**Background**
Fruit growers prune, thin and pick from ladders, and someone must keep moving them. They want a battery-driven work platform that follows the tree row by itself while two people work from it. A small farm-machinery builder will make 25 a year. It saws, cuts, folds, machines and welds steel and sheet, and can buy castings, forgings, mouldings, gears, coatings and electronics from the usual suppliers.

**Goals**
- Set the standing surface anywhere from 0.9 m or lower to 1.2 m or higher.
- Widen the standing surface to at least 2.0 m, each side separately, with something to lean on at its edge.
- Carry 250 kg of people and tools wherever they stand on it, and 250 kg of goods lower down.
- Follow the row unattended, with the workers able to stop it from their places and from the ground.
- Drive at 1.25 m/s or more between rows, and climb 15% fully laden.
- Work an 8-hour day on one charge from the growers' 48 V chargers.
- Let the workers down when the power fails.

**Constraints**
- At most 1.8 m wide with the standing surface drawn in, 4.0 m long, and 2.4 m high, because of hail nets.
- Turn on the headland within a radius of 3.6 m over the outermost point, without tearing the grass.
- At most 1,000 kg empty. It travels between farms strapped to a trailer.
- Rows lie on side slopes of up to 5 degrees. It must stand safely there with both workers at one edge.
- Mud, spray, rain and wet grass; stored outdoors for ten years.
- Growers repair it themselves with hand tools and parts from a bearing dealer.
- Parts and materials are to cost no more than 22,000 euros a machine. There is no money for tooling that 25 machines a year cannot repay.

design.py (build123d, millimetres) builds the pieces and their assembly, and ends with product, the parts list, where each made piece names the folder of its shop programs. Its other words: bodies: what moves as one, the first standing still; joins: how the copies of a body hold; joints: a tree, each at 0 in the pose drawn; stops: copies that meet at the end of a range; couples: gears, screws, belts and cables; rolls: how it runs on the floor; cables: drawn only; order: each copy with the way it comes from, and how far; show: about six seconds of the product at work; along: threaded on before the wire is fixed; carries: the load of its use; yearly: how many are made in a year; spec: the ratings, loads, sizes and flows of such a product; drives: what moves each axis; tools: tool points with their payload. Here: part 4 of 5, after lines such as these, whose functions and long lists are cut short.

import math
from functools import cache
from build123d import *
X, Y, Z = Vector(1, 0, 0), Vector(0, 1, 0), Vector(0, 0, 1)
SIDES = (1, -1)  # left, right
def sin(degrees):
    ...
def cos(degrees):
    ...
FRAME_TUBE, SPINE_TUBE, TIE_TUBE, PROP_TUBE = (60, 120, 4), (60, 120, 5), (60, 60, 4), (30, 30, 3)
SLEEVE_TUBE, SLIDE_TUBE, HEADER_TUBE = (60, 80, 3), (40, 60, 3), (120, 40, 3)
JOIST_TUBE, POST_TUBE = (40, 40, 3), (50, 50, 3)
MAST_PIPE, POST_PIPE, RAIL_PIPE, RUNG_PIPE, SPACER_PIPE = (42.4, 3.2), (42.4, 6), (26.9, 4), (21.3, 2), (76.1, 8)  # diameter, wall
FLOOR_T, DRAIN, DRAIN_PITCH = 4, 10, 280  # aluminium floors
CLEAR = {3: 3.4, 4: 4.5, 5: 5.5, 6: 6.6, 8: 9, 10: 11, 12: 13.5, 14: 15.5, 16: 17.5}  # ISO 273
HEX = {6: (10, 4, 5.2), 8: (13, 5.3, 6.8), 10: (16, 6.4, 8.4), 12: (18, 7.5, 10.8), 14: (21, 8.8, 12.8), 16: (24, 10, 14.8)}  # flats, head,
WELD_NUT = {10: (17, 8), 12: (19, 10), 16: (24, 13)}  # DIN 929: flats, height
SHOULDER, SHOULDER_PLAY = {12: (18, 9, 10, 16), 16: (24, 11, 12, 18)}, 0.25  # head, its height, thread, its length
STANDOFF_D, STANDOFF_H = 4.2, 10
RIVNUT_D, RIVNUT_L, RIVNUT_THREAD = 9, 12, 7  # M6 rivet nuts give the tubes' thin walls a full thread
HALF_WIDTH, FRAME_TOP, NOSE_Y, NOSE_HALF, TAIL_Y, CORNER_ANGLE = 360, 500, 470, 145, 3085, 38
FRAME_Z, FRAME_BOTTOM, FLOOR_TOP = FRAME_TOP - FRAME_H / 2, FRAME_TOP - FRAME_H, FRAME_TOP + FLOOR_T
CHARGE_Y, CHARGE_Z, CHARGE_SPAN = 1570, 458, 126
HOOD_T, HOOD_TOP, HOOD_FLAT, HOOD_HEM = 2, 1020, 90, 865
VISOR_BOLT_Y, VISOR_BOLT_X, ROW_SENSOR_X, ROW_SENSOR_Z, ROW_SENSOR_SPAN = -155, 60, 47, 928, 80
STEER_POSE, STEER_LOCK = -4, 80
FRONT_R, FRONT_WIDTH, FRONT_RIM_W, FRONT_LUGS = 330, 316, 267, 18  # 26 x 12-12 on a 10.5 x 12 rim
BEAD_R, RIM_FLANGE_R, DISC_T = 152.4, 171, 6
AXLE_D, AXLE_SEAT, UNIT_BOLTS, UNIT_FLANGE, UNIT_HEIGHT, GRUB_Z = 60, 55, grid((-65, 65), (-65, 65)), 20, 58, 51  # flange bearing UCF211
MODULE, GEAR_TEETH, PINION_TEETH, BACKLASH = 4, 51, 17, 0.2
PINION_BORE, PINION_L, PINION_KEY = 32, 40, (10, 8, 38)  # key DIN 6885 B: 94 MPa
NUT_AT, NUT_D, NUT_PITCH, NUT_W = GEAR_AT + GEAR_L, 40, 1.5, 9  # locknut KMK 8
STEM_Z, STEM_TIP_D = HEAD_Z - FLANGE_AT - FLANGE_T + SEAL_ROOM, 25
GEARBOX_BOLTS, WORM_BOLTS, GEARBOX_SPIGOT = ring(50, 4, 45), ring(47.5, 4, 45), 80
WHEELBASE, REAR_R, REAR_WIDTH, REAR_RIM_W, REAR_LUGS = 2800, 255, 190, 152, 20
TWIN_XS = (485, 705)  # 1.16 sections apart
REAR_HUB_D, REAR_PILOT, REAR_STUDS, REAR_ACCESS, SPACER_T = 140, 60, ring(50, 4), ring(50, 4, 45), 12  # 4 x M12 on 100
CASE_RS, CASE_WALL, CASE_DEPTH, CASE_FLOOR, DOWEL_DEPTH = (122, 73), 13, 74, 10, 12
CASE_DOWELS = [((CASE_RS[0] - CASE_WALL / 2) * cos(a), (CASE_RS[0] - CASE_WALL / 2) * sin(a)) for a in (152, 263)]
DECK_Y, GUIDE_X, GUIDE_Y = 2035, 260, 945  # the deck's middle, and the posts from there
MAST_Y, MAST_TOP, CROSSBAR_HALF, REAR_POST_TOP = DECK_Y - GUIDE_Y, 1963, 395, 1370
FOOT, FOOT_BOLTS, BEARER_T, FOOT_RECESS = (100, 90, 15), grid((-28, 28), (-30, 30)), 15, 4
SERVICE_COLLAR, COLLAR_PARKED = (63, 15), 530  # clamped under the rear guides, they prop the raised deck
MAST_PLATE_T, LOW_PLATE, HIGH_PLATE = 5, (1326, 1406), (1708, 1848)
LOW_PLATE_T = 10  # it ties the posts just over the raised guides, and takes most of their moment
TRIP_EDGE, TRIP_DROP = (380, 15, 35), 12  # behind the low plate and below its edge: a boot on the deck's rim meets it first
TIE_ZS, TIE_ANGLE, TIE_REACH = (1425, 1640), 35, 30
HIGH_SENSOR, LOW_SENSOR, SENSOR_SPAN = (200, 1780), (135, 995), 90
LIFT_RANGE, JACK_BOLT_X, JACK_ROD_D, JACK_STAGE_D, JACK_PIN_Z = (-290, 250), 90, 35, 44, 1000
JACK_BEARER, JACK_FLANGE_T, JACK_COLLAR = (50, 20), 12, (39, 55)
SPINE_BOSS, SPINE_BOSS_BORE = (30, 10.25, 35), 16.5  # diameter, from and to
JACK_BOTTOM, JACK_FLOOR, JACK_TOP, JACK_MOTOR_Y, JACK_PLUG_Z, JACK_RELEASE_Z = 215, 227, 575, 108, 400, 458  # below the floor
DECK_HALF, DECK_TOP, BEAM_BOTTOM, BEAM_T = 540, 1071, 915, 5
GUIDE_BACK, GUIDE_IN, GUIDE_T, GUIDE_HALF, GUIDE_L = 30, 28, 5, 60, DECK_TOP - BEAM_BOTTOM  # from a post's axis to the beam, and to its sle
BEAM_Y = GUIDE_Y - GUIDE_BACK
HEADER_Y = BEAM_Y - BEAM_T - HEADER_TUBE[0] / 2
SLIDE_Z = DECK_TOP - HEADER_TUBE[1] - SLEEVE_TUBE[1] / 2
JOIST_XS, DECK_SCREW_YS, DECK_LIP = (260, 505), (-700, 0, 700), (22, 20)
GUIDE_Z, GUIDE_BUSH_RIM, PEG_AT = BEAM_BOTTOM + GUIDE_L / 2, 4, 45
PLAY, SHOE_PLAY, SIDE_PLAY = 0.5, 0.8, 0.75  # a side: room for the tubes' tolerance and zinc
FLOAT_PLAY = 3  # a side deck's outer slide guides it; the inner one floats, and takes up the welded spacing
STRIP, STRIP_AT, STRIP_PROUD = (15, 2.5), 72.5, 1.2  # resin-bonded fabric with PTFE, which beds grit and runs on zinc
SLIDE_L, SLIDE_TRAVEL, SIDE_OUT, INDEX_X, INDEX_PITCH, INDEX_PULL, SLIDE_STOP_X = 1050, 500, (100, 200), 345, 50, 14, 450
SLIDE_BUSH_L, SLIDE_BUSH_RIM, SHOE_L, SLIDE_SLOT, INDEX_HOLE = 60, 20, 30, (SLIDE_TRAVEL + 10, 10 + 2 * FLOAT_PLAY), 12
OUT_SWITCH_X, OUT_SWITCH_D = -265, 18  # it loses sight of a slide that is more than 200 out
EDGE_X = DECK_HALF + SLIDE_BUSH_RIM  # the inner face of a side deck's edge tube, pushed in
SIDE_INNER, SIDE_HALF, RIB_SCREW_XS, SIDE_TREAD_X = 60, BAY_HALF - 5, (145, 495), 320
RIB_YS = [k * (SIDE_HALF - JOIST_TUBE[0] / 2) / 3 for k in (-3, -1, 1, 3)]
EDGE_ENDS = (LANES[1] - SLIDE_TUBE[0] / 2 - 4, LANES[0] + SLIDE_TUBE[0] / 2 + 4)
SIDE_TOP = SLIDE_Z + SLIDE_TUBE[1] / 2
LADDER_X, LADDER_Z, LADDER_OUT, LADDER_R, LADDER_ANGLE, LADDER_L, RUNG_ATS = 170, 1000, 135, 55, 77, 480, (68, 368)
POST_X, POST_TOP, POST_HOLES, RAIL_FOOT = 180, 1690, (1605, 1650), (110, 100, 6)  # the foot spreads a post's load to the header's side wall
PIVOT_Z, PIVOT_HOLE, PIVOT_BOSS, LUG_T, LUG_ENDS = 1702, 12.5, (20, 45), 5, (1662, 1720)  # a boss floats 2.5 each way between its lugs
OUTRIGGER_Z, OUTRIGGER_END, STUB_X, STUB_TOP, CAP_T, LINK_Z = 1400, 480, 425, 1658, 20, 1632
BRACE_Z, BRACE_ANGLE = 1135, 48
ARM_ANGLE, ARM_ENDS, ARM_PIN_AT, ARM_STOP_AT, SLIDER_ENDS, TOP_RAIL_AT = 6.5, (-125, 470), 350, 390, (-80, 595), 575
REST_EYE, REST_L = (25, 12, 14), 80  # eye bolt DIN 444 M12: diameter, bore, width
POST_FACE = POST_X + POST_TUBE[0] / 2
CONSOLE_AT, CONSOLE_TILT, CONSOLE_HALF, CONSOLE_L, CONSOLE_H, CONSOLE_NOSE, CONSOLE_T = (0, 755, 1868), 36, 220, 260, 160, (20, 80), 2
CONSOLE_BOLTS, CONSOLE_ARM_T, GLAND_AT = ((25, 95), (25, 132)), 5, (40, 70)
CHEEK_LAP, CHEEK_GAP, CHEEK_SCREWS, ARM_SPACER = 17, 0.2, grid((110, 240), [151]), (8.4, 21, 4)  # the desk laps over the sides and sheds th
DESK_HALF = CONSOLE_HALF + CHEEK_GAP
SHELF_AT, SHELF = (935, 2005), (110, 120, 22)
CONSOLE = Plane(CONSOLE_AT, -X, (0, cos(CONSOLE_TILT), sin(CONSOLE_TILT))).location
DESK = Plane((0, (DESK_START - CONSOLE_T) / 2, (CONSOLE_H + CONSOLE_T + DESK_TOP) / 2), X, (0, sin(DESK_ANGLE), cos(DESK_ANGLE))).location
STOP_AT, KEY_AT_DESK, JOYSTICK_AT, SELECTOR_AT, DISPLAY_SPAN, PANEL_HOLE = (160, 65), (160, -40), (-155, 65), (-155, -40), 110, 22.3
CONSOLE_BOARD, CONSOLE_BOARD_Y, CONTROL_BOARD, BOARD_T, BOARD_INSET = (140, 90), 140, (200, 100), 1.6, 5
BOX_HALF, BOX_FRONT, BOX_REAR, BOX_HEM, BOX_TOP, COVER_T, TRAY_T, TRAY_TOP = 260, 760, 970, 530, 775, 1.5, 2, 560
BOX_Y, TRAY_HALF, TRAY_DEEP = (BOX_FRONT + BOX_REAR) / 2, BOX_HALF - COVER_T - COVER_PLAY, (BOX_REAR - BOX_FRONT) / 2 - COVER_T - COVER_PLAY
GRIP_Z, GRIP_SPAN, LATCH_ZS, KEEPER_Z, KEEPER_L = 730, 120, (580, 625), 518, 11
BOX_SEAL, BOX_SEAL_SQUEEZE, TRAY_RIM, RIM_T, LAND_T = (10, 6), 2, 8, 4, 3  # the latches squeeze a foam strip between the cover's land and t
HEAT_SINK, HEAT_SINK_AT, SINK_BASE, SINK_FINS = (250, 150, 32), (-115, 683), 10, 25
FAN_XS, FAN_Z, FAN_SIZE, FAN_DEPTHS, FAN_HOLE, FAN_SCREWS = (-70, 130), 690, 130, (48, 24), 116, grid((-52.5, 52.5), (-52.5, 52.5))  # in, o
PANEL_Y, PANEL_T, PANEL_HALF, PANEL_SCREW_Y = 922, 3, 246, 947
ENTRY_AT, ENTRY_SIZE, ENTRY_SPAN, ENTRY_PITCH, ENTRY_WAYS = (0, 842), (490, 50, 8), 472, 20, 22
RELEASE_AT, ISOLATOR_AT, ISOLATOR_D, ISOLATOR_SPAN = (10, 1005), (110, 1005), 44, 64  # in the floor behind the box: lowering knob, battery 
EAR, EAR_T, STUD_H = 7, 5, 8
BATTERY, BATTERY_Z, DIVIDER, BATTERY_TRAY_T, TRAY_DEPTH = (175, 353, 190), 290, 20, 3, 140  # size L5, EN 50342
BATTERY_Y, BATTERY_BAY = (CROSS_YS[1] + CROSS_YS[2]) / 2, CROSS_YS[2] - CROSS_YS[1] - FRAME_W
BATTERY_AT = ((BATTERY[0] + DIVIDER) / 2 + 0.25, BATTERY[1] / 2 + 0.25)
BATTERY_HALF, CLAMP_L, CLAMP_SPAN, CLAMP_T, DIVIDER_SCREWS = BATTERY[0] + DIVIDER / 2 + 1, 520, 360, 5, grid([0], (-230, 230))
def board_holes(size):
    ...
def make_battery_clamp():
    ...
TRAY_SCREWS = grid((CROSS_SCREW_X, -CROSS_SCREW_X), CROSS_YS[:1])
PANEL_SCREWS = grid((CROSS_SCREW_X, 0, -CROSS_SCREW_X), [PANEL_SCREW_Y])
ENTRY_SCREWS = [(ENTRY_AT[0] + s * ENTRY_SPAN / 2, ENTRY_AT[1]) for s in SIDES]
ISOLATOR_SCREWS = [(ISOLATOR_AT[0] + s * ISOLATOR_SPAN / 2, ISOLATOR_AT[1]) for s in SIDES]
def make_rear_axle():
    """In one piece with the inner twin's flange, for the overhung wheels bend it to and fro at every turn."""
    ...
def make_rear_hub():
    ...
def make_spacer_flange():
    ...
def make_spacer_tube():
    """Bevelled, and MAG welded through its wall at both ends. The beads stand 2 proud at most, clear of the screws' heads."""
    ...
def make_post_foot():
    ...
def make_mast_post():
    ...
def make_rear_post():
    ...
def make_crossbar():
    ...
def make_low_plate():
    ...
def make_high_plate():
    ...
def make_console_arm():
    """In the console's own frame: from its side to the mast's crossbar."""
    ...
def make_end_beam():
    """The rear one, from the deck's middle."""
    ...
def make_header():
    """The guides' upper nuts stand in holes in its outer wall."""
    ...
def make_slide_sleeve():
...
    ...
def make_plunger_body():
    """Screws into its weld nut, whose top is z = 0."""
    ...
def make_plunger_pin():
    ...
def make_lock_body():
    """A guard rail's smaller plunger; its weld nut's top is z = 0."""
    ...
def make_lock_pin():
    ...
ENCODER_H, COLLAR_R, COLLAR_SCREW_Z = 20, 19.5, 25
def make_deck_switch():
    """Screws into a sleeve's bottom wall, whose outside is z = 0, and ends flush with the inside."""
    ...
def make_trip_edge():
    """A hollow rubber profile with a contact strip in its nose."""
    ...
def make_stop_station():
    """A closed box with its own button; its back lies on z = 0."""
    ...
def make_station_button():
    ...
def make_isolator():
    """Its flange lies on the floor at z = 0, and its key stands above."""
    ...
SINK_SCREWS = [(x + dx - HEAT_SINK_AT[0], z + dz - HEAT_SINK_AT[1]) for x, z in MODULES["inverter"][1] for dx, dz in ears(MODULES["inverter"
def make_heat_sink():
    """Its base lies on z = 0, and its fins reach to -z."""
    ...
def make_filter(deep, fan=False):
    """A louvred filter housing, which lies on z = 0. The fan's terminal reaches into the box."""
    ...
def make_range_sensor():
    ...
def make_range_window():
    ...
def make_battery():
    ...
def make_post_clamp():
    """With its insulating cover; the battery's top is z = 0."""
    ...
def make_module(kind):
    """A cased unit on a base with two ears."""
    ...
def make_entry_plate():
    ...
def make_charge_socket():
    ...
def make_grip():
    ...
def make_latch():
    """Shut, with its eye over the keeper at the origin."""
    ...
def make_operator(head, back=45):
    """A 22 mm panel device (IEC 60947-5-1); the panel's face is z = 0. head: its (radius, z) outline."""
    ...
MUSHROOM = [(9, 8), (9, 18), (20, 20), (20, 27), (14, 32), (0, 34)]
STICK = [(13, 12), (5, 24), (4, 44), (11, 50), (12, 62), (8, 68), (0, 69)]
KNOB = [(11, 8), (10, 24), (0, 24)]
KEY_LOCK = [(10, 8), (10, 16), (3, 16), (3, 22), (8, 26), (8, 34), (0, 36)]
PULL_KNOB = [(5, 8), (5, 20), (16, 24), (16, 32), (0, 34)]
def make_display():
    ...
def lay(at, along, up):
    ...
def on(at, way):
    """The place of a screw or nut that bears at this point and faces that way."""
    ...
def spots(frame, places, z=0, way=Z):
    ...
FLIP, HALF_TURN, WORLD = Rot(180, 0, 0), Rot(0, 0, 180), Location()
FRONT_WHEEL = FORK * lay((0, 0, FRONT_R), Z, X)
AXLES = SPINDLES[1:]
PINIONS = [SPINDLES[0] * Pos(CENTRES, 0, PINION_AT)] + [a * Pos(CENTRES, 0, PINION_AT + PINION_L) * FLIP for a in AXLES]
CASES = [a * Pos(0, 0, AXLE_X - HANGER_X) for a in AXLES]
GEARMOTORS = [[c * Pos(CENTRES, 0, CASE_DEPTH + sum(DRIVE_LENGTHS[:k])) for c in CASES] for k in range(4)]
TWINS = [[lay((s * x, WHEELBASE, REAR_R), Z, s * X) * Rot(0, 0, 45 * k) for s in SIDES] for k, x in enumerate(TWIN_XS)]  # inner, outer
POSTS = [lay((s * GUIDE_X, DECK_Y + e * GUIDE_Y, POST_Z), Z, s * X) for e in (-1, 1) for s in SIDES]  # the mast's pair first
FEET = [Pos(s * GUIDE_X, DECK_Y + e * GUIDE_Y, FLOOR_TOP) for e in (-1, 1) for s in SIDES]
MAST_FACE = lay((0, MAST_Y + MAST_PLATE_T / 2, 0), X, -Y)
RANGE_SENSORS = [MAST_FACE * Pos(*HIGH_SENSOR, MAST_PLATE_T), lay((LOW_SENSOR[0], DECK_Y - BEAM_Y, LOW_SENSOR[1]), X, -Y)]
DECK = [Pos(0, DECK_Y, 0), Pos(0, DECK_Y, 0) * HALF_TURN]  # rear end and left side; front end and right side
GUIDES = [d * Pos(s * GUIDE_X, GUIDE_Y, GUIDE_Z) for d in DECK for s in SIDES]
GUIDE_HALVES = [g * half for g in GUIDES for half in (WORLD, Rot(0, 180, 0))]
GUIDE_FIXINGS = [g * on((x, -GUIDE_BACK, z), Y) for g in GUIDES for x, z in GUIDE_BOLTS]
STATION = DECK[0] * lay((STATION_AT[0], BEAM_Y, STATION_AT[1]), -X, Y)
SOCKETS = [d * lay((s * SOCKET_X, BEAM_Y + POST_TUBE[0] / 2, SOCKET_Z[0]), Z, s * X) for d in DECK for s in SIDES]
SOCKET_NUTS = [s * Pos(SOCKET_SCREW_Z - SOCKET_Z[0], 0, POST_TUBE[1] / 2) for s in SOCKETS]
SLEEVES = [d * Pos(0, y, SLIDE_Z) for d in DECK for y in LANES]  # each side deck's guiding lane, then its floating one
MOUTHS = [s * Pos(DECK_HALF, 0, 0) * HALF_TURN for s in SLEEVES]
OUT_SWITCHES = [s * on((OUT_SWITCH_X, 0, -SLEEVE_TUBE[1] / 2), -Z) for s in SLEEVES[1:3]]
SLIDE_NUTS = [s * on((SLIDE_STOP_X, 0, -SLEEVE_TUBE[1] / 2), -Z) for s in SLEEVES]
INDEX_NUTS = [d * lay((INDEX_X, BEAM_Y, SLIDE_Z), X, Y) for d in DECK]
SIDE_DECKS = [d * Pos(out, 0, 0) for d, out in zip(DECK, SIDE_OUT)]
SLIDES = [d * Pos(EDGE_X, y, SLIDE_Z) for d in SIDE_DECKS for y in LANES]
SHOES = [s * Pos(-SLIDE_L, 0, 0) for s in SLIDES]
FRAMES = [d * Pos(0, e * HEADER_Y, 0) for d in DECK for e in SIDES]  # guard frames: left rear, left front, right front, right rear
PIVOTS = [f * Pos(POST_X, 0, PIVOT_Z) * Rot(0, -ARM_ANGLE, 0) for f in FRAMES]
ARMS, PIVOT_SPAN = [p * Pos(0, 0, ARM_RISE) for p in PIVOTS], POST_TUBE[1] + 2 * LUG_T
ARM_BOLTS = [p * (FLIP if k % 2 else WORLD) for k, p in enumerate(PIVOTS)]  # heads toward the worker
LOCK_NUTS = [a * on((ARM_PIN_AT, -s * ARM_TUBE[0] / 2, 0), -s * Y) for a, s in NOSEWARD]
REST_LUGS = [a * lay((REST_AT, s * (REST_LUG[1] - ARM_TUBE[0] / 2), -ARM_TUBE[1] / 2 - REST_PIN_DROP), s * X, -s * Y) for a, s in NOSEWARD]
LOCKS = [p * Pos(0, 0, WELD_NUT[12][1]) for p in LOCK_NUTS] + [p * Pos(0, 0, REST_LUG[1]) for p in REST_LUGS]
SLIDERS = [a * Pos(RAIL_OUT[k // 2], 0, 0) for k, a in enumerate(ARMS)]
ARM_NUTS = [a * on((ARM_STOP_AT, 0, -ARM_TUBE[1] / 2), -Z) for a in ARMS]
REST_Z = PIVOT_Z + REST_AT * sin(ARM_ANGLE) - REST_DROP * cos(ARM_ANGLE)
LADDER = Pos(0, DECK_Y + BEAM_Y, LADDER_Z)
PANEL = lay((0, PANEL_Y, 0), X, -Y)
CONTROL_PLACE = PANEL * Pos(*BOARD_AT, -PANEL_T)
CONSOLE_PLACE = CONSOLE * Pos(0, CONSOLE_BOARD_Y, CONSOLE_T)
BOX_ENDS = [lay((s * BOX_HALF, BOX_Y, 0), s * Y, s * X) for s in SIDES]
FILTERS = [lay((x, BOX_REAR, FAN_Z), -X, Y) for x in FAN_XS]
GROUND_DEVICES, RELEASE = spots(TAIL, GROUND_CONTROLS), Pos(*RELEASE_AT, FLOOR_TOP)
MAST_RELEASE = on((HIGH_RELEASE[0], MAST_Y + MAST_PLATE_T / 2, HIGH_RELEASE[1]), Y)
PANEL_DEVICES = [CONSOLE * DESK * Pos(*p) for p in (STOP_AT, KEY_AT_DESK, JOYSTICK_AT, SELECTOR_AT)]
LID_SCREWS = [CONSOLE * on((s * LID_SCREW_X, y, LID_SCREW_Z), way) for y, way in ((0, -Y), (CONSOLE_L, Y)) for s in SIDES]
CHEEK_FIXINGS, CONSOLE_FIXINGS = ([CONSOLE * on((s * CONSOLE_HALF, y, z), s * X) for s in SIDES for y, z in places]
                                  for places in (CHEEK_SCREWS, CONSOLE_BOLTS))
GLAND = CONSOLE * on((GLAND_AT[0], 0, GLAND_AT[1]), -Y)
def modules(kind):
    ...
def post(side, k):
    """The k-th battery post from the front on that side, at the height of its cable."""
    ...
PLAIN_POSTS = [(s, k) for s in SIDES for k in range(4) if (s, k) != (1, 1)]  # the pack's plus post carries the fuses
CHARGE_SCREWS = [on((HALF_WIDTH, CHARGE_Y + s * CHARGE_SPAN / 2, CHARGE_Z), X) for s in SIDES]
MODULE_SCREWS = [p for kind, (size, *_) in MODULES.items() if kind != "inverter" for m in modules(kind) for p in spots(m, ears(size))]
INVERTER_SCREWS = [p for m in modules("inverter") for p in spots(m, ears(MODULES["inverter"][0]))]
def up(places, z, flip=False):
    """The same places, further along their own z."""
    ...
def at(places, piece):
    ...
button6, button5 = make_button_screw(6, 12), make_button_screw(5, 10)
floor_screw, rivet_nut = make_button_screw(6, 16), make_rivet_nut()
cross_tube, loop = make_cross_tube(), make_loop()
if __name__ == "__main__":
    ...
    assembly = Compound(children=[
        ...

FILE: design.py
        *at([p for c in CASES for p in spots(c, CASE_DOWELS, -10)], make_bush(0, 6, 20)),  # Case dowel
        *at(GEARMOTORS[0], make_drive_gearbox()),  # Drive gearbox
        *at(GEARMOTORS[1], make_drive_motor()),  # Drive motor
        *at(GEARMOTORS[2], make_drive_brake()),  # Drive brake
        *at(GEARMOTORS[3], make_drive_encoder()),  # Drive encoder
        *at(PINIONS[1:], make_output_shaft()),  # Drive shaft
        *at([p for g in GEARMOTORS[0] for p in spots(g, GEARBOX_BOLTS, -CASE_FLOOR, -Z)], make_cap_screw(8, 25)),  # Gearbox screw
        *at(AXLES, make_rear_axle()),  # Rear axle
        *at(up(TWINS[1], -DISC_T / 2), make_rear_hub()),  # Rear hub
        *at(up(TWINS[0], DISC_T / 2), make_spacer_flange()),  # Spacer flange
        *at([t * lay((0, 0, DISC_T / 2 + SPACER_T), Z, X) for t in TWINS[0]], make_spacer_tube()),  # Spacer tube
        *at(TWINS[0] + TWINS[1], make_rim(REAR_RIM_W, REAR_PILOT, REAR_STUDS, 12)),  # Rear rim
        *at([lay((s * x, WHEELBASE, REAR_R), Z, X) for x in TWIN_XS for s in SIDES],
            make_tyre(REAR_R, REAR_WIDTH, REAR_RIM_W, REAR_LUGS)),  # Rear tyre
        *at([p for t in TWINS[0] for p in spots(t, REAR_STUDS, DISC_T / 2 + SPACER_T)], make_cap_screw(12, 35)),  # Spacer screw
        *at([p for t in TWINS[1] for p in spots(t, REAR_STUDS, DISC_T / 2)], make_hex_bolt(12, 25)),  # Rear wheel bolt
        # lift
        DECK[0] * make_jack_housing(),  # Jack housing-1
        DECK[0] * make_jack_gimbal(),  # Jack gimbal-1
        DECK[0] * make_jack_flange(),  # Jack flange-1
        DECK[0] * make_jack_stage(),  # Jack stage-1
        DECK[0] * make_jack_rod(),  # Jack rod-1
        *at(spots(DECK[0], [(s * JACK_BOLT_X, 0) for s in SIDES], FRAME_TOP + JACK_FLANGE_T), make_hex_bolt(12, 30)),  # Jack bolt
        on((SPINE_BOSS[2], DECK_Y, JACK_PIN_Z), X) * make_shoulder_screw(16, 2 * SPINE_BOSS[2]),  # Rod bolt-1
        on((-SPINE_BOSS[2] - SHOULDER_PLAY, DECK_Y, JACK_PIN_Z), -X) * make_lock_nut(12),  # Rod nut-1
        *at([RELEASE, MAST_RELEASE], make_operator(PULL_KNOB, 25)),  # Lowering knob
        # guide posts and mast
        *at(FEET, make_post_foot()),  # Post foot
        *at([p for f in FEET for p in spots(f, FOOT_BOLTS, FOOT[2])], make_hex_bolt(10, 30)),  # Foot bolt
        *at(POSTS[:2], make_mast_post()),  # Mast post
        *at(POSTS[2:], make_rear_post()),  # Rear post
        *at([Pos(s * GUIDE_X, DECK_Y + GUIDE_Y, COLLAR_PARKED) for s in SIDES], make_service_collar()),  # Service collar
        Pos(0, MAST_Y, MAST_TOP) * make_crossbar(),  # Crossbar-1
        *at([on((s * CROSSBAR_HALF, MAST_Y, MAST_TOP), s * X) for s in SIDES], make_tube_plug(MAST_PIPE)),  # Crossbar plug
        *at([Pos(s * GUIDE_X, DECK_Y + GUIDE_Y, REAR_POST_TOP) for s in SIDES], make_tube_plug(POST_PIPE)),  # Post plug
        lay((0, MAST_Y + LOW_PLATE_T / 2, 0), X, -Y) * make_low_plate(),  # Low mast plate-1
        Pos(0, MAST_Y + LOW_PLATE_T / 2, LOW_PLATE[0] - TRIP_DROP) * make_trip_edge(),  # Trip edge-1
        MAST_FACE * make_high_plate(),  # High mast plate-1
        *at([CONSOLE * Pos(s * (CONSOLE_HALF + ARM_SPACER[2]) - (s < 0) * CONSOLE_ARM_T, 0, 0) for s in SIDES], make_console_arm()),  # Console arm
        *at(RANGE_SENSORS, make_range_sensor()),  # Range sensor
        *at(RANGE_SENSORS, make_range_window()),  # Range sensor window
        *at([p for r in RANGE_SENSORS for p in spots(r, [(0, s * SENSOR_SPAN / 2) for s in SIDES], 4)], make_cap_screw(4, 8)),  # Range sensor screw
        *at([Pos(s * GUIDE_X, MAST_Y, z) * Rot(0, 0, -90 - s * TIE_ANGLE) for s in SIDES for z in TIE_ZS]
            + [Pos(-GUIDE_X, MAST_Y, z + 8) * Rot(0, 0, -90 - TIE_ANGLE) for z in TIE_ZS], make_cable_tie()),  # Cable tie
        # standing deck
        *at(DECK, make_end_beam()),  # End beam
        *at([d * Pos(0, HEADER_Y, DECK_TOP - HEADER_TUBE[1] / 2) for d in DECK], make_header()),  # Header
        *at(SLEEVES, make_slide_sleeve()),  # Slide sleeve
        lay((0, DECK_Y, DECK_TOP - SPINE_TUBE[1] / 2), Y, Z) * make_spine(),  # Spine-1
        *at(up(DECK, JACK_PIN_Z), make_spine_boss()),  # Spine boss
        *at([d * lay((x, 0, DECK_TOP - JOIST_TUBE[1] / 2), Y, Z) for d in DECK for x in JOIST_XS], make_joist()),  # Joist
        Pos(0, DECK_Y, DECK_TOP) * make_deck_floor(),  # Deck floor-1
        *at(spots(DECK[0], DECK_SCREWS, DECK_TOP), rivet_nut),  # Deck rivet nut
        *at(spots(DECK[0], DECK_SCREWS, DECK_TOP + FLOOR_T), floor_screw),  # Deck screw
        *at(GUIDES, make_guide_sleeve()),  # Guide sleeve
        *at(GUIDE_HALVES, make_guide_bush()),  # Guide bush
        *at([g * Pos(0, 0, s * STRIP_AT) for g in GUIDE_HALVES for s in SIDES], make_guide_strip()),  # Guide strip
        *at(up(GUIDE_FIXINGS, -BEAM_T, True), make_nut(10, *WELD_NUT[10])),  # Guide nut
        *at(up(GUIDE_FIXINGS, GUIDE_T), make_bush(10.5, 20, 2)),  # Guide washer
        *at(up(GUIDE_FIXINGS, GUIDE_T + 2), make_hex_bolt(10, 20)),  # Guide bolt
        *at([s * on((DECK_HALF - PEG_AT, 0, -SLEEVE_TUBE[1] / 2), -Z) for s in SLEEVES], make_button_screw(6, 8)),  # Bush screw
        *at(SOCKETS, make_socket()),  # Socket
        *at(SOCKET_NUTS + SLIDE_NUTS + ARM_NUTS, make_nut(10, *WELD_NUT[10])),  # Weld nut
        *at(up(SOCKET_NUTS, WELD_NUT[10][1]), make_hex_bolt(10, 25)),  # Socket bolt
        *at(MOUTHS[::2], make_slide_bush(SIDE_PLAY)),  # Slide bush
        *at(MOUTHS[1::2], make_slide_bush(FLOAT_PLAY)),  # Floating bush
        *at([p * Pos(x, 0, z) for places, (x, z) in ((MOUTHS, BUSH_PAD), (SHOES, SHOE_PAD)) for p in places], make_slide_pad()),  # Slide pad
        *at(OUT_SWITCHES, make_deck_switch()),  # Deck switch
        STATION * make_stop_station(),  # Stop station-1
        STATION * make_station_button(),  # Station button-1
        *at(spots(STATION, [(0, s * SENSOR_SPAN / 2) for s in SIDES], 4), make_cap_screw(4, 8)),  # Station screw
        *at(up(SLIDE_NUTS, WELD_NUT[10][1]), make_hex_bolt(10, 25)),  # Slide stop
        *at(INDEX_NUTS, make_nut(16, *WELD_NUT[16])),  # Plunger nut
        *at(up(INDEX_NUTS, WELD_NUT[16][1]), make_plunger_body()),  # Plunger
        *at(up(INDEX_NUTS, WELD_NUT[16][1]), make_plunger_pin()),  # Plunger pin
        *at([lay((s * LADDER_X, DECK_Y + BEAM_Y, SLIDE_Z), -X, Y) for s in SIDES], make_ladder_pad()),  # Ladder pad
        *at([LADDER * Pos(s * LADDER_X, 0, 0) for s in SIDES], make_ladder_stile()),  # Ladder stile

        *at([LADDER * on(X * s * LADDER_X + LADDER_KNEE + LADDER_DOWN * LADDER_L, LADDER_DOWN) for s in SIDES],
            make_tube_plug(RAIL_PIPE)),  # Stile plug
        *at([LADDER * lay(LADDER_KNEE + LADDER_DOWN * a, X, LADDER_DOWN) for a in RUNG_ATS], make_ladder_rung()),  # Ladder rung
        # side decks
        *at(SLIDES, make_slide_tube()),  # Slide tube
        *at(SHOES[::2], make_slide_shoe(SIDE_PLAY)),  # Slide shoe
        *at(SHOES[1::2], make_slide_shoe(FLOAT_PLAY)),  # Floating shoe
        *at([s * Pos(SHOE_L / 2 - SLIDE_L, 0, SLIDE_TUBE[1] / 2) for s in SLIDES], make_button_screw(6, 8)),  # Shoe screw
        *at([d * lay((EDGE_X + SLIDE_TUBE[0] / 2, 0, SLIDE_Z), Y, Z) for d in SIDE_DECKS], make_edge_tube()),  # Edge tube
        *at([d * lay((EDGE_X + SLIDE_TUBE[0] / 2, y, SLIDE_Z), X, way) for d in SIDE_DECKS for y, way in zip(EDGE_ENDS, (-Y, Y))],
            make_edge_cap()),  # Edge cap
        *at([d * Pos(0, y, SIDE_TOP - JOIST_TUBE[1] / 2) for d in SIDE_DECKS for y in RIB_YS], make_side_rib()),  # Side rib
        *at([d * lay((SIDE_INNER + JOIST_TUBE[0] / 2, 0, SIDE_TOP - JOIST_TUBE[1] / 2), Y, Z) for d in SIDE_DECKS], make_inner_tube()),  # Inner tube
        *at([d * lay((EDGE_X + 24, 0, SIDE_TOP), Y, Z) for d in SIDE_DECKS], loop),  # Side handle
        *at(up(SIDE_DECKS, SIDE_TOP), make_side_floor()),  # Side floor
        *at([p for d in SIDE_DECKS for p in spots(d, SIDE_SCREWS, SIDE_TOP)], rivet_nut),  # Side rivet nut
        *at([p for d in SIDE_DECKS for p in spots(d, SIDE_SCREWS, SIDE_TOP + FLOOR_T)], floor_screw),  # Side screw
        # guard rails
        *at([f * Pos(POST_X, 0, DECK_TOP) for f in FRAMES], make_rail_foot()),  # Rail foot
        *at([f * lay((POST_X, 0, DECK_TOP + RAIL_FOOT[2]), Z, Y) for f in FRAMES], make_rail_post()),  # Rail post
        *at([f * Pos(POST_X, 0, PIVOT_Z) * half * lay((0, -POST_TUBE[1] / 2, 0), X, -Y) for f in FRAMES for half in (WORLD, HALF_TURN)],
            make_pivot_lug()),  # Pivot lug
        *at(up(FRAMES, OUTRIGGER_Z), make_outrigger()),  # Outrigger
        *at([f * lay((POST_FACE, 0, BRACE_Z), (cos(BRACE_ANGLE), 0, sin(BRACE_ANGLE)), -Y) for f in FRAMES], make_brace()),  # Brace
        *at([f * lay((STUB_X, 0, OUTRIGGER_Z + JOIST_TUBE[1] / 2), Z, Y) for f in FRAMES], make_stub_post()),  # Stub post
        *at([f * Pos(STUB_X, 0, STUB_TOP) for f in FRAMES], make_stub_cap()),  # Stub cap
        *at(up(FRAMES, LINK_Z), make_rail_link()),  # Rail link
        *at([f * Pos(STUB_X, 0, REST_Z) for f in FRAMES], make_eye_bolt()),  # Rest bolt
        *at([f * Pos(STUB_X, 0, STUB_TOP + CAP_T) for f in FRAMES], make_nut(12, HEX[12][0], 6)),  # Rest nut
        *at(ARMS, make_rail_arm()),  # Rail arm
        *at([p * lay((0, 0, 0), Y, Z) for p in PIVOTS], make_pivot_boss()),  # Pivot boss
        *at(REST_LUGS, make_rest_lug()),  # Rest lug
        *at([a * Pos(ARM_ENDS[1], 0, 0) * HALF_TURN for a in ARMS], make_arm_bush()),  # Arm bush
        *at([a * on((0, -PIVOT_SPAN / 2, 0), -Y) for a in ARM_BOLTS], make_shoulder_screw(12, PIVOT_SPAN)),  # Pivot bolt
        *at([a * on((0, PIVOT_SPAN / 2 + SHOULDER_PLAY, 0), Y) for a in ARM_BOLTS], make_lock_nut(10)),  # Pivot nut
        *at(up(ARM_NUTS, WELD_NUT[10][1]), make_hex_bolt(10, 16)),  # Rail stop
        *at(LOCK_NUTS, make_nut(12, *WELD_NUT[12])),  # Rail lock nut
        *at(LOCKS, make_lock_body()),  # Rail lock
        *at(LOCKS, make_lock_pin()),  # Lock pin
        *at(SLIDERS, make_rail_slider()),  # Rail slider
        *at([s * Pos(SLIDER_ENDS[0], 0, 0) for s in SLIDERS], make_slider_shoe()),  # Slider shoe
        *at([a * lay((TOP_RAIL_AT, -HEADER_Y, 0), Y, Z) for a in SLIDERS[::2]], make_top_rail()),  # Top rail
        # console
        CONSOLE * make_console_shell(),  # Console shell-1
        *at([CONSOLE * Pos(x, 0, 0) for x in (CONSOLE_HALF - CONSOLE_T, -CONSOLE_HALF)], make_console_side()),  # Console side
        CONSOLE * make_console_desk(),  # Console desk-1
        *at([CONSOLE * Pos(x, 0, 0) for x in (DESK_HALF, -DESK_HALF - CONSOLE_T)], make_desk_cheek()),  # Desk cheek
        Pos(DESK_HALF + CONSOLE_T, *SHELF_AT) * make_console_shelf(),  # Console shelf-1
        *at(up(LID_SCREWS + CHEEK_FIXINGS, -CONSOLE_T, True), make_clinch_nut(5)),  # Desk nut
        *at(up(LID_SCREWS, CONSOLE_T) + up(CHEEK_FIXINGS, CHEEK_GAP + CONSOLE_T), button5),  # Desk screw
        *at(CONSOLE_FIXINGS, make_bush(*ARM_SPACER)),  # Console spacer
        *at(up(CONSOLE_FIXINGS, ARM_SPACER[2] + CONSOLE_ARM_T), make_hex_bolt(8, 25)),  # Console bolt
        *at(up(CONSOLE_FIXINGS, -CONSOLE_T, True), make_lock_nut(8)),  # Console nut
        GLAND * make_gland(),  # Gland-1
        GLAND * Pos(0, 0, -CONSOLE_T) * FLIP * make_nut(16, 22, 5),  # Gland nut-1
        CONSOLE_PLACE * Pos(0, 0, STANDOFF_H) * make_console_board(),  # Console board-1
        *at([PANEL_DEVICES[0], GROUND_DEVICES[0]], make_operator(MUSHROOM)),  # Stop button
        PANEL_DEVICES[1] * make_operator(KEY_LOCK),  # Key switch-1
        PANEL_DEVICES[2] * make_operator(STICK),  # Joystick-1
        *at([PANEL_DEVICES[3], GROUND_DEVICES[1]], make_operator(KNOB)),  # Lift switch
        *at(up(PANEL_DEVICES, -CONSOLE_T, True) + up(GROUND_DEVICES, -HOOD_T, True) + up([RELEASE], -FLOOR_T, True)
            + up([MAST_RELEASE], -MAST_PLATE_T, True),
            make_nut(22, 27, 6)),  # Panel nut
        CONSOLE * DESK * make_display(),  # Display-1
        *at(spots(CONSOLE * DESK, [(s * DISPLAY_SPAN / 2, 0) for s in SIDES], -CONSOLE_T, -Z), button5),  # Display screw
        # electrics box
        Pos(0, 0, FLOOR_TOP) * make_box_tray(),  # Box tray-1
        *at([Pos(0, y, FLOOR_TOP) for y in (BOX_Y + TRAY_DEEP - TRAY_T, BOX_Y - TRAY_DEEP)], make_tray_wall()),  # Tray wall
        Pos(0, BOX_Y, TRAY_TOP - RIM_T) * make_tray_rim(),  # Tray rim-1
        WORLD * make_box_panel(),  # Box panel-1
        WORLD * make_box_cover(),  # Box cover-1
        Pos(0, BOX_FRONT, 0) * make_box_wall(),  # Box wall-1
        Pos(0, BOX_REAR - COVER_T, 0) * make_box_rear_wall(),  # Box rear wall-1
        Pos(0, BOX_Y, TRAY_TOP - BOX_SEAL_SQUEEZE + BOX_SEAL[1]) * make_cover_land(),  # Cover land-1
        FILTERS[0] * make_filter(FAN_DEPTHS[0], fan=True),  # Box fan-1
        FILTERS[1] * make_filter(FAN_DEPTHS[1]),  # Box vent-1
        *at(FILTERS, make_filter_gasket()),  # Filter gasket
        *at([p for f in FILTERS for p in spots(f, FAN_SCREWS, -COVER_T, -Z)], make_button_screw(4, 8)),  # Fan screw
        Pos(0, BOX_Y, TRAY_TOP - BOX_SEAL_SQUEEZE) * make_box_seal(),  # Box seal-1
        *at(spots(WORLD, TRAY_SCREWS, FLOOR_TOP + TRAY_T), make_button_screw(6, 20)),  # Tray screw
        *at(spots(WORLD, PANEL_SCREWS, FLOOR_TOP + TRAY_T + PANEL_T) + spots(WORLD, ENTRY_SCREWS, FLOOR_TOP + TRAY_T + ENTRY_SIZE[2])
            + spots(WORLD, ISOLATOR_SCREWS, FLOOR_TOP + 5), make_button_screw(6, 25)),  # Box screw
        *at(spots(WORLD, PANEL_SCREWS + ENTRY_SCREWS + ISOLATOR_SCREWS, FRAME_TOP, -Z), make_lock_nut(6)),  # Box nut
        Pos(*ENTRY_AT, FLOOR_TOP + TRAY_T) * make_entry_plate(),  # Cable entry-1
        *at([e * Pos(0, GRIP_Z, 0) for e in BOX_ENDS], make_grip()),  # Grip
        *at([p for e in BOX_ENDS for p in spots(e, [(s * GRIP_SPAN / 2, GRIP_Z) for s in SIDES], -COVER_T, -Z)], button6),  # Grip screw
        *at([e * Pos(0, KEEPER_Z, 0) for e in BOX_ENDS], make_latch()),  # Latch
        *at([e * Pos(0, KEEPER_Z, TRAY_HALF - BOX_HALF) for e in BOX_ENDS], make_bush(CLEAR[4], 12, KEEPER_L)),  # Keeper
        *at([e * Pos(0, z, -COVER_T) * FLIP for e in BOX_ENDS for z in LATCH_ZS]
            + [e * Pos(0, KEEPER_Z, TRAY_HALF - BOX_HALF - TRAY_T) * FLIP for e in BOX_ENDS], make_clinch_nut(4)),  # Latch nut
        *at([e * Pos(0, z, 2) for e in BOX_ENDS for z in LATCH_ZS], make_button_screw(4, 8)),  # Latch screw
        *at([e * Pos(0, KEEPER_Z, TRAY_HALF - BOX_HALF + KEEPER_L) for e in BOX_ENDS], make_button_screw(4, 16)),  # Keeper screw
        *at(modules("inverter"), make_module("inverter")),  # Traction inverter
        PANEL * Pos(*HEAT_SINK_AT, -PANEL_T) * make_heat_sink(),  # Heat sink-1
        *at(up(INVERTER_SCREWS, EAR_T), make_cap_screw(5, 16)),  # Inverter screw
        *at(modules("driver"), make_module("driver")),  # Motor driver
        *at(modules("converter"), make_module("converter")),  # Converter
        *at(modules("tilt"), make_module("tilt")),  # Tilt sensor
        *at(modules("fuse"), make_module("fuse")),  # Main fuse
        *at(modules("branch"), make_module("branch")),  # Branch fuses
        *at(modules("contactor"), make_module("contactor")),  # Main contactor
        *at(up(MODULE_SCREWS, -PANEL_T, True), make_clinch_nut(5)),  # Module nut
        *at(up(MODULE_SCREWS, EAR_T), make_cap_screw(5, 12)),  # Module screw
        CONTROL_PLACE * Pos(0, 0, STANDOFF_H) * make_control_board(),  # Control board-1
        *at(spots(CONTROL_PLACE, board_holes(CONTROL_BOARD)), make_bush(3, STANDOFF_D, STANDOFF_H)),  # Standoff
        *at(spots(CONSOLE_PLACE, board_holes(CONSOLE_BOARD)), make_weld_stud()),  # Weld stud
        *at(spots(CONTROL_PLACE, board_holes(CONTROL_BOARD), STANDOFF_H + BOARD_T)
            + spots(CONSOLE_PLACE, board_holes(CONSOLE_BOARD), STANDOFF_H + BOARD_T), make_button_screw(3, 6)),  # Board screw
        # battery
        *at([Pos(0, BATTERY_Y + e * BATTERY_AT[1], BATTERY_Z) * half * Pos(BATTERY_AT[0], 0, 0) for half in (WORLD, HALF_TURN) for e in (-1, 1)],
            make_battery()),  # Battery
        *at([Pos(post(*p) - Z * 6.5) for p in PLAIN_POSTS], make_post_clamp()),  # Post clamp
        Pos(post(1, 1) - Z * 6.5) * make_post_clamp(),  # Post fuse-1
        Pos(*ISOLATOR_AT, FLOOR_TOP) * make_isolator(),  # Battery isolator-1
        Pos(0, BATTERY_Y, BATTERY_Z + BATTERY[2]) * make_battery_clamp(),  # Battery clamp-1
        *at([Pos(0, BATTERY_Y + e * CLAMP_SPAN / 2, BATTERY_Z + BATTERY[2] + CLAMP_T) for e in SIDES], make_hex_bolt(8, 190)),  # Battery bolt
        lay((HALF_WIDTH, CHARGE_Y, CHARGE_Z), Y, X) * make_charge_socket(),  # Charge socket-1
        *at(up(CHARGE_SCREWS, 4), floor_screw),  # Charge screw
    ])


# ================================================================ product
S235, S355, INOX, ALU = "mild steel S235", "structural steel S355", "stainless steel 304", "aluminium 5052-H32"


def made(material, finish, *names):
    return {n: {"folder": n.lower().replace(" ", "_"), "material": material, "finish": finish} for n in names}


def bought(name, *pieces, **more):
    """Button screws are stainless, the other screws and nuts zinc plated."""
    finish = {"finish": "stainless steel" if name.startswith("ISO7380") else "zinc steel"} if name.startswith("ISO") else {}
    return {p: {"bought": name, **finish, **more} for p in pieces}


def unit(name, **parts):
    """The parts of one bought unit: each with its grams, its finish and its threads."""
    return {p.replace("_", " "): {"bought": name, "grams": g, "finish": finish, **({"threads": more[0]} if more else {})}
            for p, (g, finish, *more) in parts.items()}


def thread(d, pitch, z0, z1, places=((0, 0),), male=False):
    return [{"male": male, "d": d, "pitch": pitch, "from": [x, y, z0], "to": [x, y, z1]} for x, y in places]


def side_thread(d, pitch, x0, x1, z):
    return [{"male": False, "d": d, "pitch": pitch, "from": [x0, 0, z], "to": [x1, 0, z]}]


BLACK, GREY, STEEL, DARK = "black plastic", "light grey plastic", "steel", "dark grey paint"
PANEL_THREAD, SHAFT_THREAD = thread(22, 1.5, 0, -16, male=True), thread(8, 1.25, PINION_L - 1, PINION_L - 23)
HARD_CLINCH = {"material": "stainless steel 420", "finish": "stainless steel"}  # the hardened kind that is sold for stainless sheet
PIECES = {
    **made(S355, "zinc steel", "Left rail", "Right rail", "Corner tube", "Nose tube", "Cross tube", "Post bearer",
           "Jack bearer", "Hatch bearer", "Hanger", "Axle tie", "Neck cheek", "Neck rib", "Neck bottom",
           "Neck top", "Neck prop", "Head plate", "Fork crown", "Fork arch", "Mast post", "Rear post",
           "Crossbar", "Header", "Slide sleeve", "Spine", "Spine boss", "Joist", "End beam", "Socket", "Post foot", "Rail foot",
           "Slide tube", "Edge tube", "Side rib", "Inner tube", "Rail post", "Outrigger",
           "Brace", "Stub post", "Rail link", "Rail arm", "Rail slider", "Top rail", "Ladder rung",
           "Stem plate", "Steering stem", "Front axle", "Front hub", "Rear axle", "Rear hub", "Spacer flange", "Spacer tube",
           "Lashing loop", "Steering stop", "Ladder stile", "Pivot lug", "Pivot boss", "Rest lug", "Low mast plate"),
    **made(S355, "zinc steel", "Guide sleeve"),  # its cold-forming grade S355MC
    **made(S235, "zinc steel", "Battery tray", "Tray side", "Battery divider", "Battery clamp",
           "Lashing plate", "Lashing gusset", "Encoder post", "Fork leg", "Fork ledge",
           "High mast plate", "Console arm", "Ladder pad", "Stub cap", "Edge cap", "Pinion washer"),
    "Side handle": {"folder": "lashing_loop", "material": S355, "finish": "zinc steel"},
    **made("steel C45", "zinc steel", "Spindle housing"), **made("steel C45", "blackened steel", "Bearing spacer"),
    **made("alloy steel 42CrMo4", "blackened steel", "Gear", "Pinion", "Seal sleeve"),
    **made("aluminium 6061-T6", "black anodised aluminium", "Gear case"),
    **made(ALU, "aluminium", "Front floor", "Rear floor", "Battery hatch", "Deck floor", "Side floor", "Box panel"),
    **made(INOX, "stainless steel", "Hood nose", "Hood face", "Hood body", "Hood tail",
           "Visor", "Sensor bracket", "Pointer hub", "Pointer post", "Pointer finger",
           "Console shell", "Console side", "Console desk", "Desk cheek",
           "Console shelf", "Box tray", "Tray wall", "Tray rim", "Box cover", "Box wall", "Box rear wall", "Cover land"),
    **made("PA12", GREY, "Guide bush", "Slide bush", "Slide shoe", "Floating bush", "Floating shoe"),
    **made("FR4", "green", "Control board", "Console board"),
    # fasteners. Screws without a lock nut go in with medium thread locker, which is not listed as a join
    **bought("ISO7380 M6x12", "Encoder screw", "Hood screw", "Row sensor screw", "Grip screw"),
    **bought("ISO7380 M6x16", "Floor screw", "Deck screw", "Side screw", "Charge screw"), **bought("ISO7380 M6x20", "Hatch screw", "Tray screw"),
    **bought("ISO7380 M6x8", "Bush screw", "Shoe screw"), **bought("ISO7380 M6x25", "Box screw"),
    **bought("ISO7380 M5x10", "Desk screw", "Display screw"),
    **bought("ISO7380 M4x8", "Latch screw", "Visor screw", "Fan screw"),
    **bought("ISO7380 M4x16", "Keeper screw"), **bought("ISO7380 M3x6", "Board screw"),
    **bought("ISO4762 M4x8", "Range sensor screw", "Station screw"), **bought("ISO4762 M5x12", "Module screw", "Deck hub screw"),
    **bought("ISO4762 M5x16", "Hub screw", "Inverter screw"), **bought("ISO4762 M6x85", "Case screw"),
    **bought("ISO4762 M8x25", "Worm screw", "Gearbox screw"), **bought("ISO4762 M12x35", "Spacer screw"),
    **bought("ISO4017 M8x16", "Visor bolt", "Pointer screw"),
    **bought("ISO4017 M8x20", "Pinion bolt", "Divider bolt"), **bought("ISO4017 M8x25", "Console bolt"),
    **bought("ISO4017 M8x190", "Battery bolt"), **bought("ISO4017 M10x16", "Rail stop"),
    **bought("ISO4017 M10x25", "Housing bolt", "Socket bolt", "Slide stop"), **bought("ISO4017 M10x30", "Foot bolt"),
    **bought("ISO4017 M10x20", "Guide bolt"), **bought("ISO7089 M10", "Guide washer"),
    **bought("ISO4017 M12x25", "Rear wheel bolt"), **bought("ISO4017 M12x40", "Crown bolt"), **bought("ISO4017 M12x30", "Jack bolt"),
    **bought("ISO4017 M14x25", "Front wheel bolt"), **bought("ISO4017 M16x50", "Fork bolt"),
    **bought("ISO7089 M16", "Fork washer"), **bought("ISO7040 M16", "Fork nut"),
    **bought("ISO7040 M6", "Box nut"), **bought("ISO7040 M8", "Console nut"), **bought("ISO7040 M10", "Pivot nut"),
    **bought("ISO7040 M12", "Crown nut", "Rod nut"), **bought("ISO4035 M12", "Rest nut"),
    **bought("CLINCH M4", "Latch nut", "Visor nut", **HARD_CLINCH), **bought("CLINCH M5", "Desk nut", **HARD_CLINCH),
    **bought("CLINCH M5", "Module nut"), **bought("STANDOFF M3x10", "Standoff"),
    **bought("ISO2338 6x20", "Case dowel"), **bought("GLAND M16", "Gland"),
    **bought("ISO4026 M4x6", "Rotor screw"), **bought("ISO4026 M8x8", "Insert screw"),
    **bought("weld nut DIN 929 M10", "Weld nut", "Guide nut", material=S235, finish="zinc steel", threads=thread(10, 1.5, 0, WELD_NUT[10][1])),
    **bought("weld nut DIN 929 M16x1.5", "Plunger nut", material=S235, finish="zinc steel", threads=thread(16, 1.5, 0, WELD_NUT[16][1])),
    **bought("weld nut DIN 929 M12x1.5", "Rail lock nut", material=S235, finish="zinc steel", threads=thread(12, 1.5, 0, WELD_NUT[12][1])),
    **bought("tapped weld stud ISO 13918 M3x10", "Weld stud", material=INOX, finish="stainless steel", threads=thread(3, 0.5, 2, STANDOFF_H)),
    **unit("shoulder screw ISO 7379 16x70, M12",
           Rod_bolt=(155, "zinc steel", thread(12, 1.75, -2 * SPINE_BOSS[2] - SHOULDER_PLAY, -2 * SPINE_BOSS[2] - SHOULDER[16][3], male=True))),
    **unit("shoulder screw ISO 7379 12x60, M10",
           Pivot_bolt=(77, "zinc steel", thread(10, 1.5, -PIVOT_SPAN - SHOULDER_PLAY, -PIVOT_SPAN - SHOULDER[12][3], male=True))),
    **unit("eye bolt DIN 444 LB M12x80", Rest_bolt=(95, "zinc steel", thread(12, 1.75, -20, -REST_L, male=True))),
    **bought("blind rivet nut M6, knurled, reduced head", "Frame rivet nut", "Deck rivet nut",
             "Side rivet nut", material="cold-heading steel C10C", finish="zinc steel",
             threads=thread(6, 1, RIVNUT_THREAD - RIVNUT_L, -RIVNUT_L)),
    **bought("washer DIN 7349 8.4 x 21 x 4", "Console spacer", material=INOX, finish="stainless steel"),
    **unit("two-piece clamp collar 42.4 x 63 x 15", Service_collar=(190, "zinc steel")),
    **unit("self-locking shaft nut KMK 8, M40x1.5", Shaft_nut=(90, STEEL, thread(NUT_D, NUT_PITCH, 0, NUT_W))),
    **unit("parallel key DIN 6885 B 14x9x38", Gear_key=(37, STEEL)),
    **unit("grease nipple DIN 71412 M6", Grease_nipple=(4, "zinc steel", thread(6, 1, 0, -5.5, male=True))),
    **unit("gland locknut M16x1.5", Gland_nut=(2, BLACK, thread(16, 1.5, 0, 5))),
    **unit("panel nut M22x1.5", Panel_nut=(3, BLACK, thread(22, 1.5, 0, 6))),
    **bought("cable tie 4.8 x 200", "Cable tie", material="PA6", finish=BLACK, flexible=True),
    **bought("grommet sleeve 25 x 60", "Cable bush", material="rubber EPDM", finish="black rubber"),
    **bought("membrane grommet 25 x 13", "Head grommet", material="rubber EPDM", finish="black rubber"),
    **bought("self-adhesive closed-cell EPDM foam strip 10 x 6", "Box seal", material="foam", finish="black rubber", grams=12),
    **bought("self-adhesive closed-cell EPDM foam ring 121 x 3 x 3", "Filter gasket", material="foam", finish="black rubber", grams=0.2),
    **bought("guide ring 15 x 2.5, resin-bonded fabric with PTFE, halved", "Guide strip", finish="#6b5a3c plastic", grams=3.4),
    **bought("guide strip 30 x 2.5, resin-bonded fabric with PTFE", "Slide pad", finish="#6b5a3c plastic", grams=2.3),
    **bought("ribbed telescope bush for tube 40 x 2 on 30", "Arm bush", material="PA6", finish=GREY),
    **bought("ribbed telescope glider for tube 30 x 3 in 40 x 2", "Slider shoe", material="PA6", finish=GREY),
    **bought("grommet 32 x 6", "Floor grommet", material="rubber EPDM", finish="black rubber"),
    **bought("ribbed tube plug 42.4 x 3.2", "Crossbar plug", material="LDPE", finish=BLACK),
    **bought("ribbed tube plug 42.4 x 6", "Post plug", material="LDPE", finish=BLACK),
    **bought("ribbed tube plug 26.9", "Stile plug", material="LDPE", finish=BLACK),
    # wheels and bearings
    **unit("wheel 10.5x12 with tractor-tread tyre 26x12-12", Front_rim=(9500, "#c9ccd0 paint"), Front_tyre=(17000, "black rubber")),
    **unit("wheel 6x12 with tractor-tread tyre 20x7.5-12", Rear_rim=(6000, "#c9ccd0 paint"), Rear_tyre=(7500, "black rubber")),
    **unit("four-bolt flange bearing UCF211", Flange_bearing=(2600, DARK),
           Flange_bearing_insert=(800, STEEL, side_thread(8, 1.25, AXLE_SEAT / 2, 35, GRUB_Z))),
    **unit("tapered roller bearing 32010 X, 50x80x20", Bearing_cup=(130, STEEL), Bearing_cone=(240, STEEL)),
    **bought("shaft seal DIN 3760 60x80x8", "Shaft seal", material="rubber NBR", finish="black rubber", grams=28),
    # drives
    **unit("servo motor 48 V 400 W 3000 rpm, geared 200:1 by a self-locking worm", Steering_gearbox=(6200, "aluminium",
            thread(8, 1.25, 0, 18, WORM_BOLTS)), Steering_motor=(3200, "black paint"), Steering_shaft=(700, STEEL, SHAFT_THREAD)),
    **unit("traction motor 48 V 3.3 kW 3000 rpm, geared 18:1 by two planet stages, with 20 N m spring-applied brake, encoder and winding thermistor",
           Drive_gearbox=(7500, DARK, thread(8, 1.25, 0, 18, GEARBOX_BOLTS)),
           Drive_motor=(14000, "black paint"), Drive_brake=(3000, DARK), Drive_encoder=(250, BLACK), Drive_shaft=(700, STEEL, SHAFT_THREAD)),
    **unit("two-stage telescopic ball screw actuator 48 V 1200 W, 14 kN, 540 stroke, with safety nuts, gimbal, ball eye, encoder, end switches, "
           "crank stub, and a brake with hand release for two pull cables and centrifugal governor",
           Jack_housing=(18000, "black paint"), Jack_gimbal=(560, "black paint"), Jack_flange=(1700, "black paint"),
           Jack_stage=(950, "blackened steel"), Jack_rod=(3000, "blackened steel")),
    **unit("spring-return pull knob 22 mm with Bowden cable", Lowering_knob=(260, "#c0281e plastic", PANEL_THREAD)),
    **unit("spring index plunger M16x1.5 with lever and rest position, 10 mm pin",
           Plunger=(70, "zinc steel", thread(16, 1.5, 0, -14, male=True)), Plunger_pin=(65, "zinc steel")),
    **unit("spring index plunger M12x1.5 with knob and rest position, 8 mm pin",
           Rail_lock=(25, "zinc steel", thread(12, 1.5, 0, -10, male=True)), Lock_pin=(20, BLACK)),
    # electrics
    **unit("absolute hollow-shaft encoder 12 V 0.5 W, CANopen, 25 mm bore", Angle_encoder=(260, "aluminium"),
           Encoder_rotor=(60, STEEL, side_thread(4, 0.7, STEM_TIP_D / 2, COLLAR_R, COLLAR_SCREW_Z))),
    **unit("inductive limit switch M12x1, 4 mm range, 12 V 0.1 W", Limit_switch=(30, "nickel", thread(12, 1, 0, -30, male=True))),
    **unit("inductive switch M18x1, flush, 12 mm range, 12 V 0.1 W, IP67",
           Deck_switch=(45, "nickel", thread(OUT_SWITCH_D, 1, 0, -SLEEVE_TUBE[2], male=True))),
    **unit("self-adhesive safety edge 15 x 35, with 8.2 k end resistor, IP67", Trip_edge=(140, "black rubber")),
    **unit("M12 sensor junction box, 6 ports", Sensor_hub=(180, BLACK)),
    **unit("3D row sensor 12 V 8 W, CAN, IP67", Row_sensor=(900, BLACK, thread(6, 1, 0, 14, [(0, s * ROW_SENSOR_SPAN / 2) for s in SIDES]))),
    **unit("radar range sensor 12 V 1.5 W, IP67", Range_sensor=(260, GREY), Range_sensor_window=(15, "#2b2b33 plastic")),
    **unit("emergency stop button 22 mm, two break contacts 24 V 3 A, sealed all round to IP67", Stop_button=(70, "#c0281e plastic", PANEL_THREAD)),
    **unit("enclosed emergency stop station, two break contacts 24 V 3 A, IP67",
           Stop_station=(150, "#e3b812 plastic"), Station_button=(50, "#c0281e plastic")),
    **unit("key switch 22 mm 24 V 3 A", Key_switch=(70, BLACK, PANEL_THREAD)),
    **unit("two-axis Hall joystick 22 mm 5 V, two opposed outputs an axis, with dead man's button", Joystick=(90, BLACK, PANEL_THREAD)),
    **unit("three-position spring-return switch 22 mm 24 V 3 A, sealed all round to IP67", Lift_switch=(55, BLACK, PANEL_THREAD)),
    **unit("4.3 inch CAN display 12 V 3 W, IP67", Display=(320, BLACK, thread(5, 0.8, 0, 10, [(s * DISPLAY_SPAN / 2, 0) for s in SIDES]))),
    **unit("traction inverter 48 V 120 A, CAN, with brake output and safe torque off", Traction_inverter=(1200, BLACK)),
    **unit("extruded heat sink 250 x 150 x 32, 0.12 K/W in moving air",
           Heat_sink=(1450, "black anodised aluminium", thread(5, 0.8, 0, 1 - SINK_BASE, SINK_SCREWS))),
    **unit("filter fan 120 mm 12 V 5 W, 100 m3/h, with rain louvres, IP55", Box_fan=(420, GREY, thread(4, 0.7, 0, 10, FAN_SCREWS))),
    **unit("exhaust filter 120 mm with rain louvres, IP55", Box_vent=(130, GREY, thread(4, 0.7, 0, 10, FAN_SCREWS))),
    **unit("servo motor driver 48 V 40 A, CAN, with brake output and safe torque off", Motor_driver=(400, DARK)),
    **unit("DC-DC converter 48 V to 12 V 10 A, fused", Converter=(330, "aluminium")),
    **unit("two-axis tilt sensor 12 V 0.4 W, CAN", Tilt_sensor=(90, BLACK)),

    **unit("fuse holder with a 200 A and a 10 A fuse on one inlet, 80 V", Main_fuse=(150, BLACK)),
    **unit("fuse block with two 40 A 80 V fuses", Branch_fuses=(110, BLACK)),
    **unit("battery isolator 48 V 275 A with removable key, IP67", Battery_isolator=(260, "#b3201a plastic")),
    **unit("main contactor 48 V 250 A with pre-charge resistor and mirror contact, coil 12 V 8 W", Main_contactor=(550, BLACK)),
    **bought("multi-cable gland plate, 22 membrane grommets, with cord grip and gasket", "Cable entry", material="PA6", finish=BLACK, grams=120),
    **unit("bridge handle 120 mm", Grip=(55, BLACK, thread(6, 1, 0, 13, [(s * GRIP_SPAN / 2, 0) for s in SIDES]))),
    **unit("toggle latch, stainless", Latch=(60, "stainless steel")),
    **unit("keeper button for a toggle latch", Keeper=(7, "stainless steel")),
    **unit("AGM battery 12 V 105 Ah, size L5", Battery=(29000, BLACK)),
    **unit("battery post clamp with insulating cover", Post_clamp=(70, BLACK)),
    **unit("battery post clamp with insulating cover and fuses 250 A and 40 A, 58 V", Post_fuse=(140, "#b3201a plastic")),
    **unit("charging socket 48 V 30 A with flap", Charge_socket=(120, BLACK)),
}


def c(name, *numbers):
    """Copies of a piece by their numbers; without numbers, the first."""
    return [f"{name}-{n}" for n in numbers or (1,)]


def run(name, first, last):
    return c(name, *range(first, last + 1))


def one(*names, n=1):
    return [f"{name}-{n}" for name in names]


def pairs(how, these, those):
    """Joins in step: one copy meets each of many, or each copy meets its like."""
    count = max(len(these), len(those))
    return [[these[k * len(these) // count], those[k * len(those) // count], how] for k in range(count)]


def weld(these, those):
    return pairs("weld", these, those)


def xyz(vector, digits=5):
    return [round(v, digits) for v in vector]


def way(place, local=Z):
    """A place's own axis, in the product's frame."""
    return (place * Pos(local)).position - place.position


def spindle_parts(n):
    return twos("Bearing cone", n) + twos("Gear key", n) + one("Bearing spacer", "Seal sleeve", "Gear", "Shaft nut", n=n)


def pinion_parts(n):
    return one("Pinion", "Pinion washer", "Pinion bolt", n=n)


def fours(name, n):
    return run(name, 4 * n - 3, 4 * n)


def eights(name, n):
    return run(name, 8 * n - 7, 8 * n)


def twos(name, n):
    return c(name, 2 * n - 1, 2 * n)


HANDS = {1: "left", 2: "right"}
BODIES = {
    "chassis": [],
    "fork": one("Fork crown", "Stem plate", "Steering stem", "Encoder rotor", "Rotor screw", "Pointer hub",
                "Pointer post", "Pointer finger", "Pointer screw") + c("Steering stop", 3) + spindle_parts(1)
    + twos("Fork leg", 1) + twos("Fork ledge", 1) + twos("Fork arch", 1) + twos("Flange bearing", 1)
    + fours("Crown bolt", 1) + fours("Crown nut", 1) + run("Fork bolt", 1, 8) + run("Fork washer", 1, 8) + run("Fork nut", 1, 8),
    "front wheel": one("Front axle", "Front hub", "Front rim", "Front tyre")
    + run("Front wheel bolt", 1, 5) + twos("Flange bearing insert", 1) + twos("Insert screw", 1),
    "steering pinion": pinion_parts(1) + c("Steering shaft"),
    "jack stage": c("Jack stage"),
    "deck": one("Jack rod", "Rod bolt", "Rod nut", "Spine", "Deck floor", "Stop station", "Station button")
    + one("Range sensor", "Range sensor window", "Sensor hub", n=2) + twos("Range sensor screw", 2)
    + [p for name in ("End beam", "Header", "Spine boss", "Plunger nut", "Plunger", "Ladder pad", "Ladder stile", "Ladder rung", "Stile plug",
                      "Slide bush", "Floating bush", "Deck switch", "Deck hub screw", "Station screw") for p in twos(name, 1)]
    + [p for name in ("Slide sleeve", "Joist", "Guide sleeve", "Socket", "Socket bolt", "Slide pad", "Bush screw",
                      "Slide stop", "Rail foot", "Rail post", "Outrigger", "Brace", "Stub post", "Stub cap", "Rail link",
                      "Rest bolt", "Rest nut", "Pivot bolt", "Pivot nut") for p in fours(name, 1)]
    + [p for name in ("Guide bush", "Pivot lug", "Weld nut") for p in run(name, 1, 8)]
    + [p for name in ("Deck rivet nut", "Deck screw") for p in run(name, 1, 12)]
    + [p for name in ("Guide strip", "Guide nut", "Guide washer", "Guide bolt") for p in run(name, 1, 16)],
}
JOINTS = [
    {"name": "steering", "type": "hinge", "on": "chassis", "moves": "fork", "at": [0, 0, STEM_Z],
     "axis": [0, 0, 1], "range": [-STEER_LOCK - STEER_POSE, STEER_LOCK - STEER_POSE]},
    {"name": "steering pinion", "type": "hinge", "on": "chassis", "moves": "steering pinion", "at": xyz(PINIONS[0].position), "axis": [0, 0, 1]},
    {"name": "front wheel", "type": "hinge", "on": "fork", "moves": "front wheel", "at": [0, 0, FRONT_R], "axis": xyz(way(FRONT_WHEEL))},
    {"name": "lift", "type": "slide", "on": "chassis", "moves": "deck", "at": [0, DECK_Y, SLIDE_Z], "axis": [0, 0, 1], "range": list(LIFT_RANGE)},
    {"name": "jack stage", "type": "slide", "on": "chassis", "moves": "jack stage",
     "at": [0, DECK_Y, JACK_TOP], "axis": [0, 0, 1], "range": [z / 2 for z in LIFT_RANGE]},
]
RATIO = GEAR_TEETH / PINION_TEETH
COUPLES = [{"follows": "steering pinion", "drive": "steering", "ratio": -RATIO, "between": ["Pinion-1", "Gear-1"]},
           {"follows": "jack stage", "drive": "lift", "ratio": 0.5, "between": ["Jack stage-1", "Jack rod-1"], "unit": True}]
# Steering: 1.27 N m x 200 x 3 at 50% is 380 N m, at 30 degrees a second.
# Wheels: 10.5 N m x 18 x 3 at 90% is 510 N m, at 55 rpm or 1.5 m/s. Laden on a 20% grass slope each needs 490, and the brakes hold it three times.
# Lift: 250 kg on a side deck's far corner presses the strips on to the posts with 45 kN; at a friction of 0.2 it asks 14 kN, with the deck.
#       At 60 mm/s and 85% that is 990 W of 1200.
DRIVES = [{"joint": "steering", "by": ["Steering gearbox-1", "Steering shaft-1"], "rated": 350, "peak": 600, "speed": 30, "brake": False},
          {"joint": "lift", "by": ["Jack housing-1", "Jack rod-1"], "rated": 14000, "peak": 18000, "speed": 60, "brake": True}]
STOPS = [{"joint": "lift", "at": a, "between": one("Jack rod", other)} for a, other in zip(LIFT_RANGE, ("Jack housing", "Jack stage"))]
